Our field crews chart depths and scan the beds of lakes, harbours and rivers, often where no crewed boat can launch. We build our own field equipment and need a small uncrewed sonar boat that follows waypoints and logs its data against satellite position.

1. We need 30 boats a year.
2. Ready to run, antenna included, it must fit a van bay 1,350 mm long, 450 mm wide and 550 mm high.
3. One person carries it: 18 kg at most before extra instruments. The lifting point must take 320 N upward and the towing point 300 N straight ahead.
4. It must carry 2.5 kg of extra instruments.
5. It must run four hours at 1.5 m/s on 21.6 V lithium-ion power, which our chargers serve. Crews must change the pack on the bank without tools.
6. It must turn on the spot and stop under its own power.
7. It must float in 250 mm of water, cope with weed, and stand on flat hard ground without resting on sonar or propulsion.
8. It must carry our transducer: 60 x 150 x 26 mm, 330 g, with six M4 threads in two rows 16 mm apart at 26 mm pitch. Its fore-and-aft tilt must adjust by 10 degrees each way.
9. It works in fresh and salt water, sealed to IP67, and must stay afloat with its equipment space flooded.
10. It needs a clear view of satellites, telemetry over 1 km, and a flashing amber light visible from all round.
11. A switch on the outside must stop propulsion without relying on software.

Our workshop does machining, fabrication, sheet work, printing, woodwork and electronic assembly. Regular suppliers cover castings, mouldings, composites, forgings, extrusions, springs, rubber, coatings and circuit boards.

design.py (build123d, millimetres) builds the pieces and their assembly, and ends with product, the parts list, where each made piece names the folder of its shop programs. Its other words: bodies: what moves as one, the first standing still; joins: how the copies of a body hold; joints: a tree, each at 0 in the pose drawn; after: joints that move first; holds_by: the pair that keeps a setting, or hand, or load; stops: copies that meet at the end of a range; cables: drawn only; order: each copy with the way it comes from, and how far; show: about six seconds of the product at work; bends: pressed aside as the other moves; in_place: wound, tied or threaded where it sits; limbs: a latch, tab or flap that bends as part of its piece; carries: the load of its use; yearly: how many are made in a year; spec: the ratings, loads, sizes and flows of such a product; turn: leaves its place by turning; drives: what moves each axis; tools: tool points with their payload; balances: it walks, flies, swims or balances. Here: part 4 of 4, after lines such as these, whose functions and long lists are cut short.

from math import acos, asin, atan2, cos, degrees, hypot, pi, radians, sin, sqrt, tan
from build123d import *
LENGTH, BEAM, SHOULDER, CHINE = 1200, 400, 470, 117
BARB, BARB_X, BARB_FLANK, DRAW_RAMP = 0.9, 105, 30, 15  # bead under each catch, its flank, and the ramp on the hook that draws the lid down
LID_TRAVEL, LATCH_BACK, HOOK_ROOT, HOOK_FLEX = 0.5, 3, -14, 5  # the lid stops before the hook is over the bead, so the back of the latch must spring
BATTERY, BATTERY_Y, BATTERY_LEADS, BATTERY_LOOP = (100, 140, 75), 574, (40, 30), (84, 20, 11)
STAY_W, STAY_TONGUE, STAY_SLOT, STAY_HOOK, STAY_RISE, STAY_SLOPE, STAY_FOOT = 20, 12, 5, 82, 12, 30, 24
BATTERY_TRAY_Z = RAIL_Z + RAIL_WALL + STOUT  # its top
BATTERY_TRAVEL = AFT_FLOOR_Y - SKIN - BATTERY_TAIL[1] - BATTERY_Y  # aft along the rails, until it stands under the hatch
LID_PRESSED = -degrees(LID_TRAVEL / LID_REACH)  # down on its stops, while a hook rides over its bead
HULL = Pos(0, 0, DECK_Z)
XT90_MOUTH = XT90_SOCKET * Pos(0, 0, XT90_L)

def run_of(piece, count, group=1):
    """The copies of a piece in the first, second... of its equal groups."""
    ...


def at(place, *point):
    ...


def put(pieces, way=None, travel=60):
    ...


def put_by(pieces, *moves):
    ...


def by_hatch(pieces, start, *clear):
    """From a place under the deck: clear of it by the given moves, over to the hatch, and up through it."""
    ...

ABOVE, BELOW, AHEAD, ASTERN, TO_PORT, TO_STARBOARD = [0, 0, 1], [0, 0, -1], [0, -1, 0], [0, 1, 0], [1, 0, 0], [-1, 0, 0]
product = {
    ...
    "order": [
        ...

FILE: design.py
        # The pack is strapped to its tray on the bench and goes in last, as it does on the bank: down through the window, and forward along the rails by the stay.
        {"group": "battery", "steps": [put("Battery tray-1"), put("Battery mat-1", ABOVE, 30), put("Battery-1", ABOVE, 30), {"put": run_of("Battery strap", 2), "in_place": "threaded"}]},
        put_by("@battery", [0, BATTERY_TRAVEL - 1, 0], [0, 0, 260]),
        put_by("Battery stay-1", [0, -3, 5], [0, 280, 160], [0, 0, 80]) | {"turn": {"at": at(HULL, 0, BATTERY_Y + STAY_HOOK, BATTERY_TRAY_Z), "axis": TO_PORT, "angle": 30}},
        put("Thumb screw-1", ABOVE, 220), by_hatch("Battery plug-1", at(XT90_MOUTH), [-20, 0, 0], [0, 0, 30]),
        put("@lid", ABOVE), put("Hinge pin-1", AHEAD, 90), put("Hinge pin-2", ASTERN, 90),
        put_by(run_of("Latch", 2), [0, 0, -BARB - 0.05], [30, 0, 0]), put(run_of("Latch washer", 4), ABOVE, 20),
        put("Latch pin-1", AHEAD, 70), put("Latch pin-2", ASTERN, 70), put("Antenna-1", ABOVE, 20),
    ],
    "show": [
        {"move": {"transducer tilt": 8}, "seconds": 0.3}, {"move": {"transducer tilt": 0}, "seconds": 0.3},
        {"light": True, "seconds": 0.4},
        {"move": {"port propeller": 1440, "starboard propeller": -1440}, "seconds": 2, "steady": True},
        {"move": {"port propeller": 2160, "starboard propeller": -720}, "seconds": 1, "steady": True},
        {"move": {"port propeller": 3240, "starboard propeller": -1800}, "seconds": 1.5, "steady": True},
        {"move": {"lid": LID_PRESSED, "fore hook": HOOK_FLEX, "aft hook": HOOK_FLEX}, "seconds": 0.2},
        {"move": {"fore latch": 60, "aft latch": 60}, "seconds": 0.5},
        {"move": {"lid": 140, "fore hook": 0, "aft hook": 0}, "seconds": 1.2},
    ],
    "carries": [{"on": ["Deck-1"], "newtons": 25}],
    "spec": {"grams": 14500, "size": [LENGTH, BEAM, None], "volts": 21.6, "ip": 67,
             "loads": [{"on": "Handle-1", "newtons": 320, "way": ABOVE}, {"on": "Bow eye-1", "newtons": 300, "way": AHEAD}]},  # snatched up at 2 g; towed
}
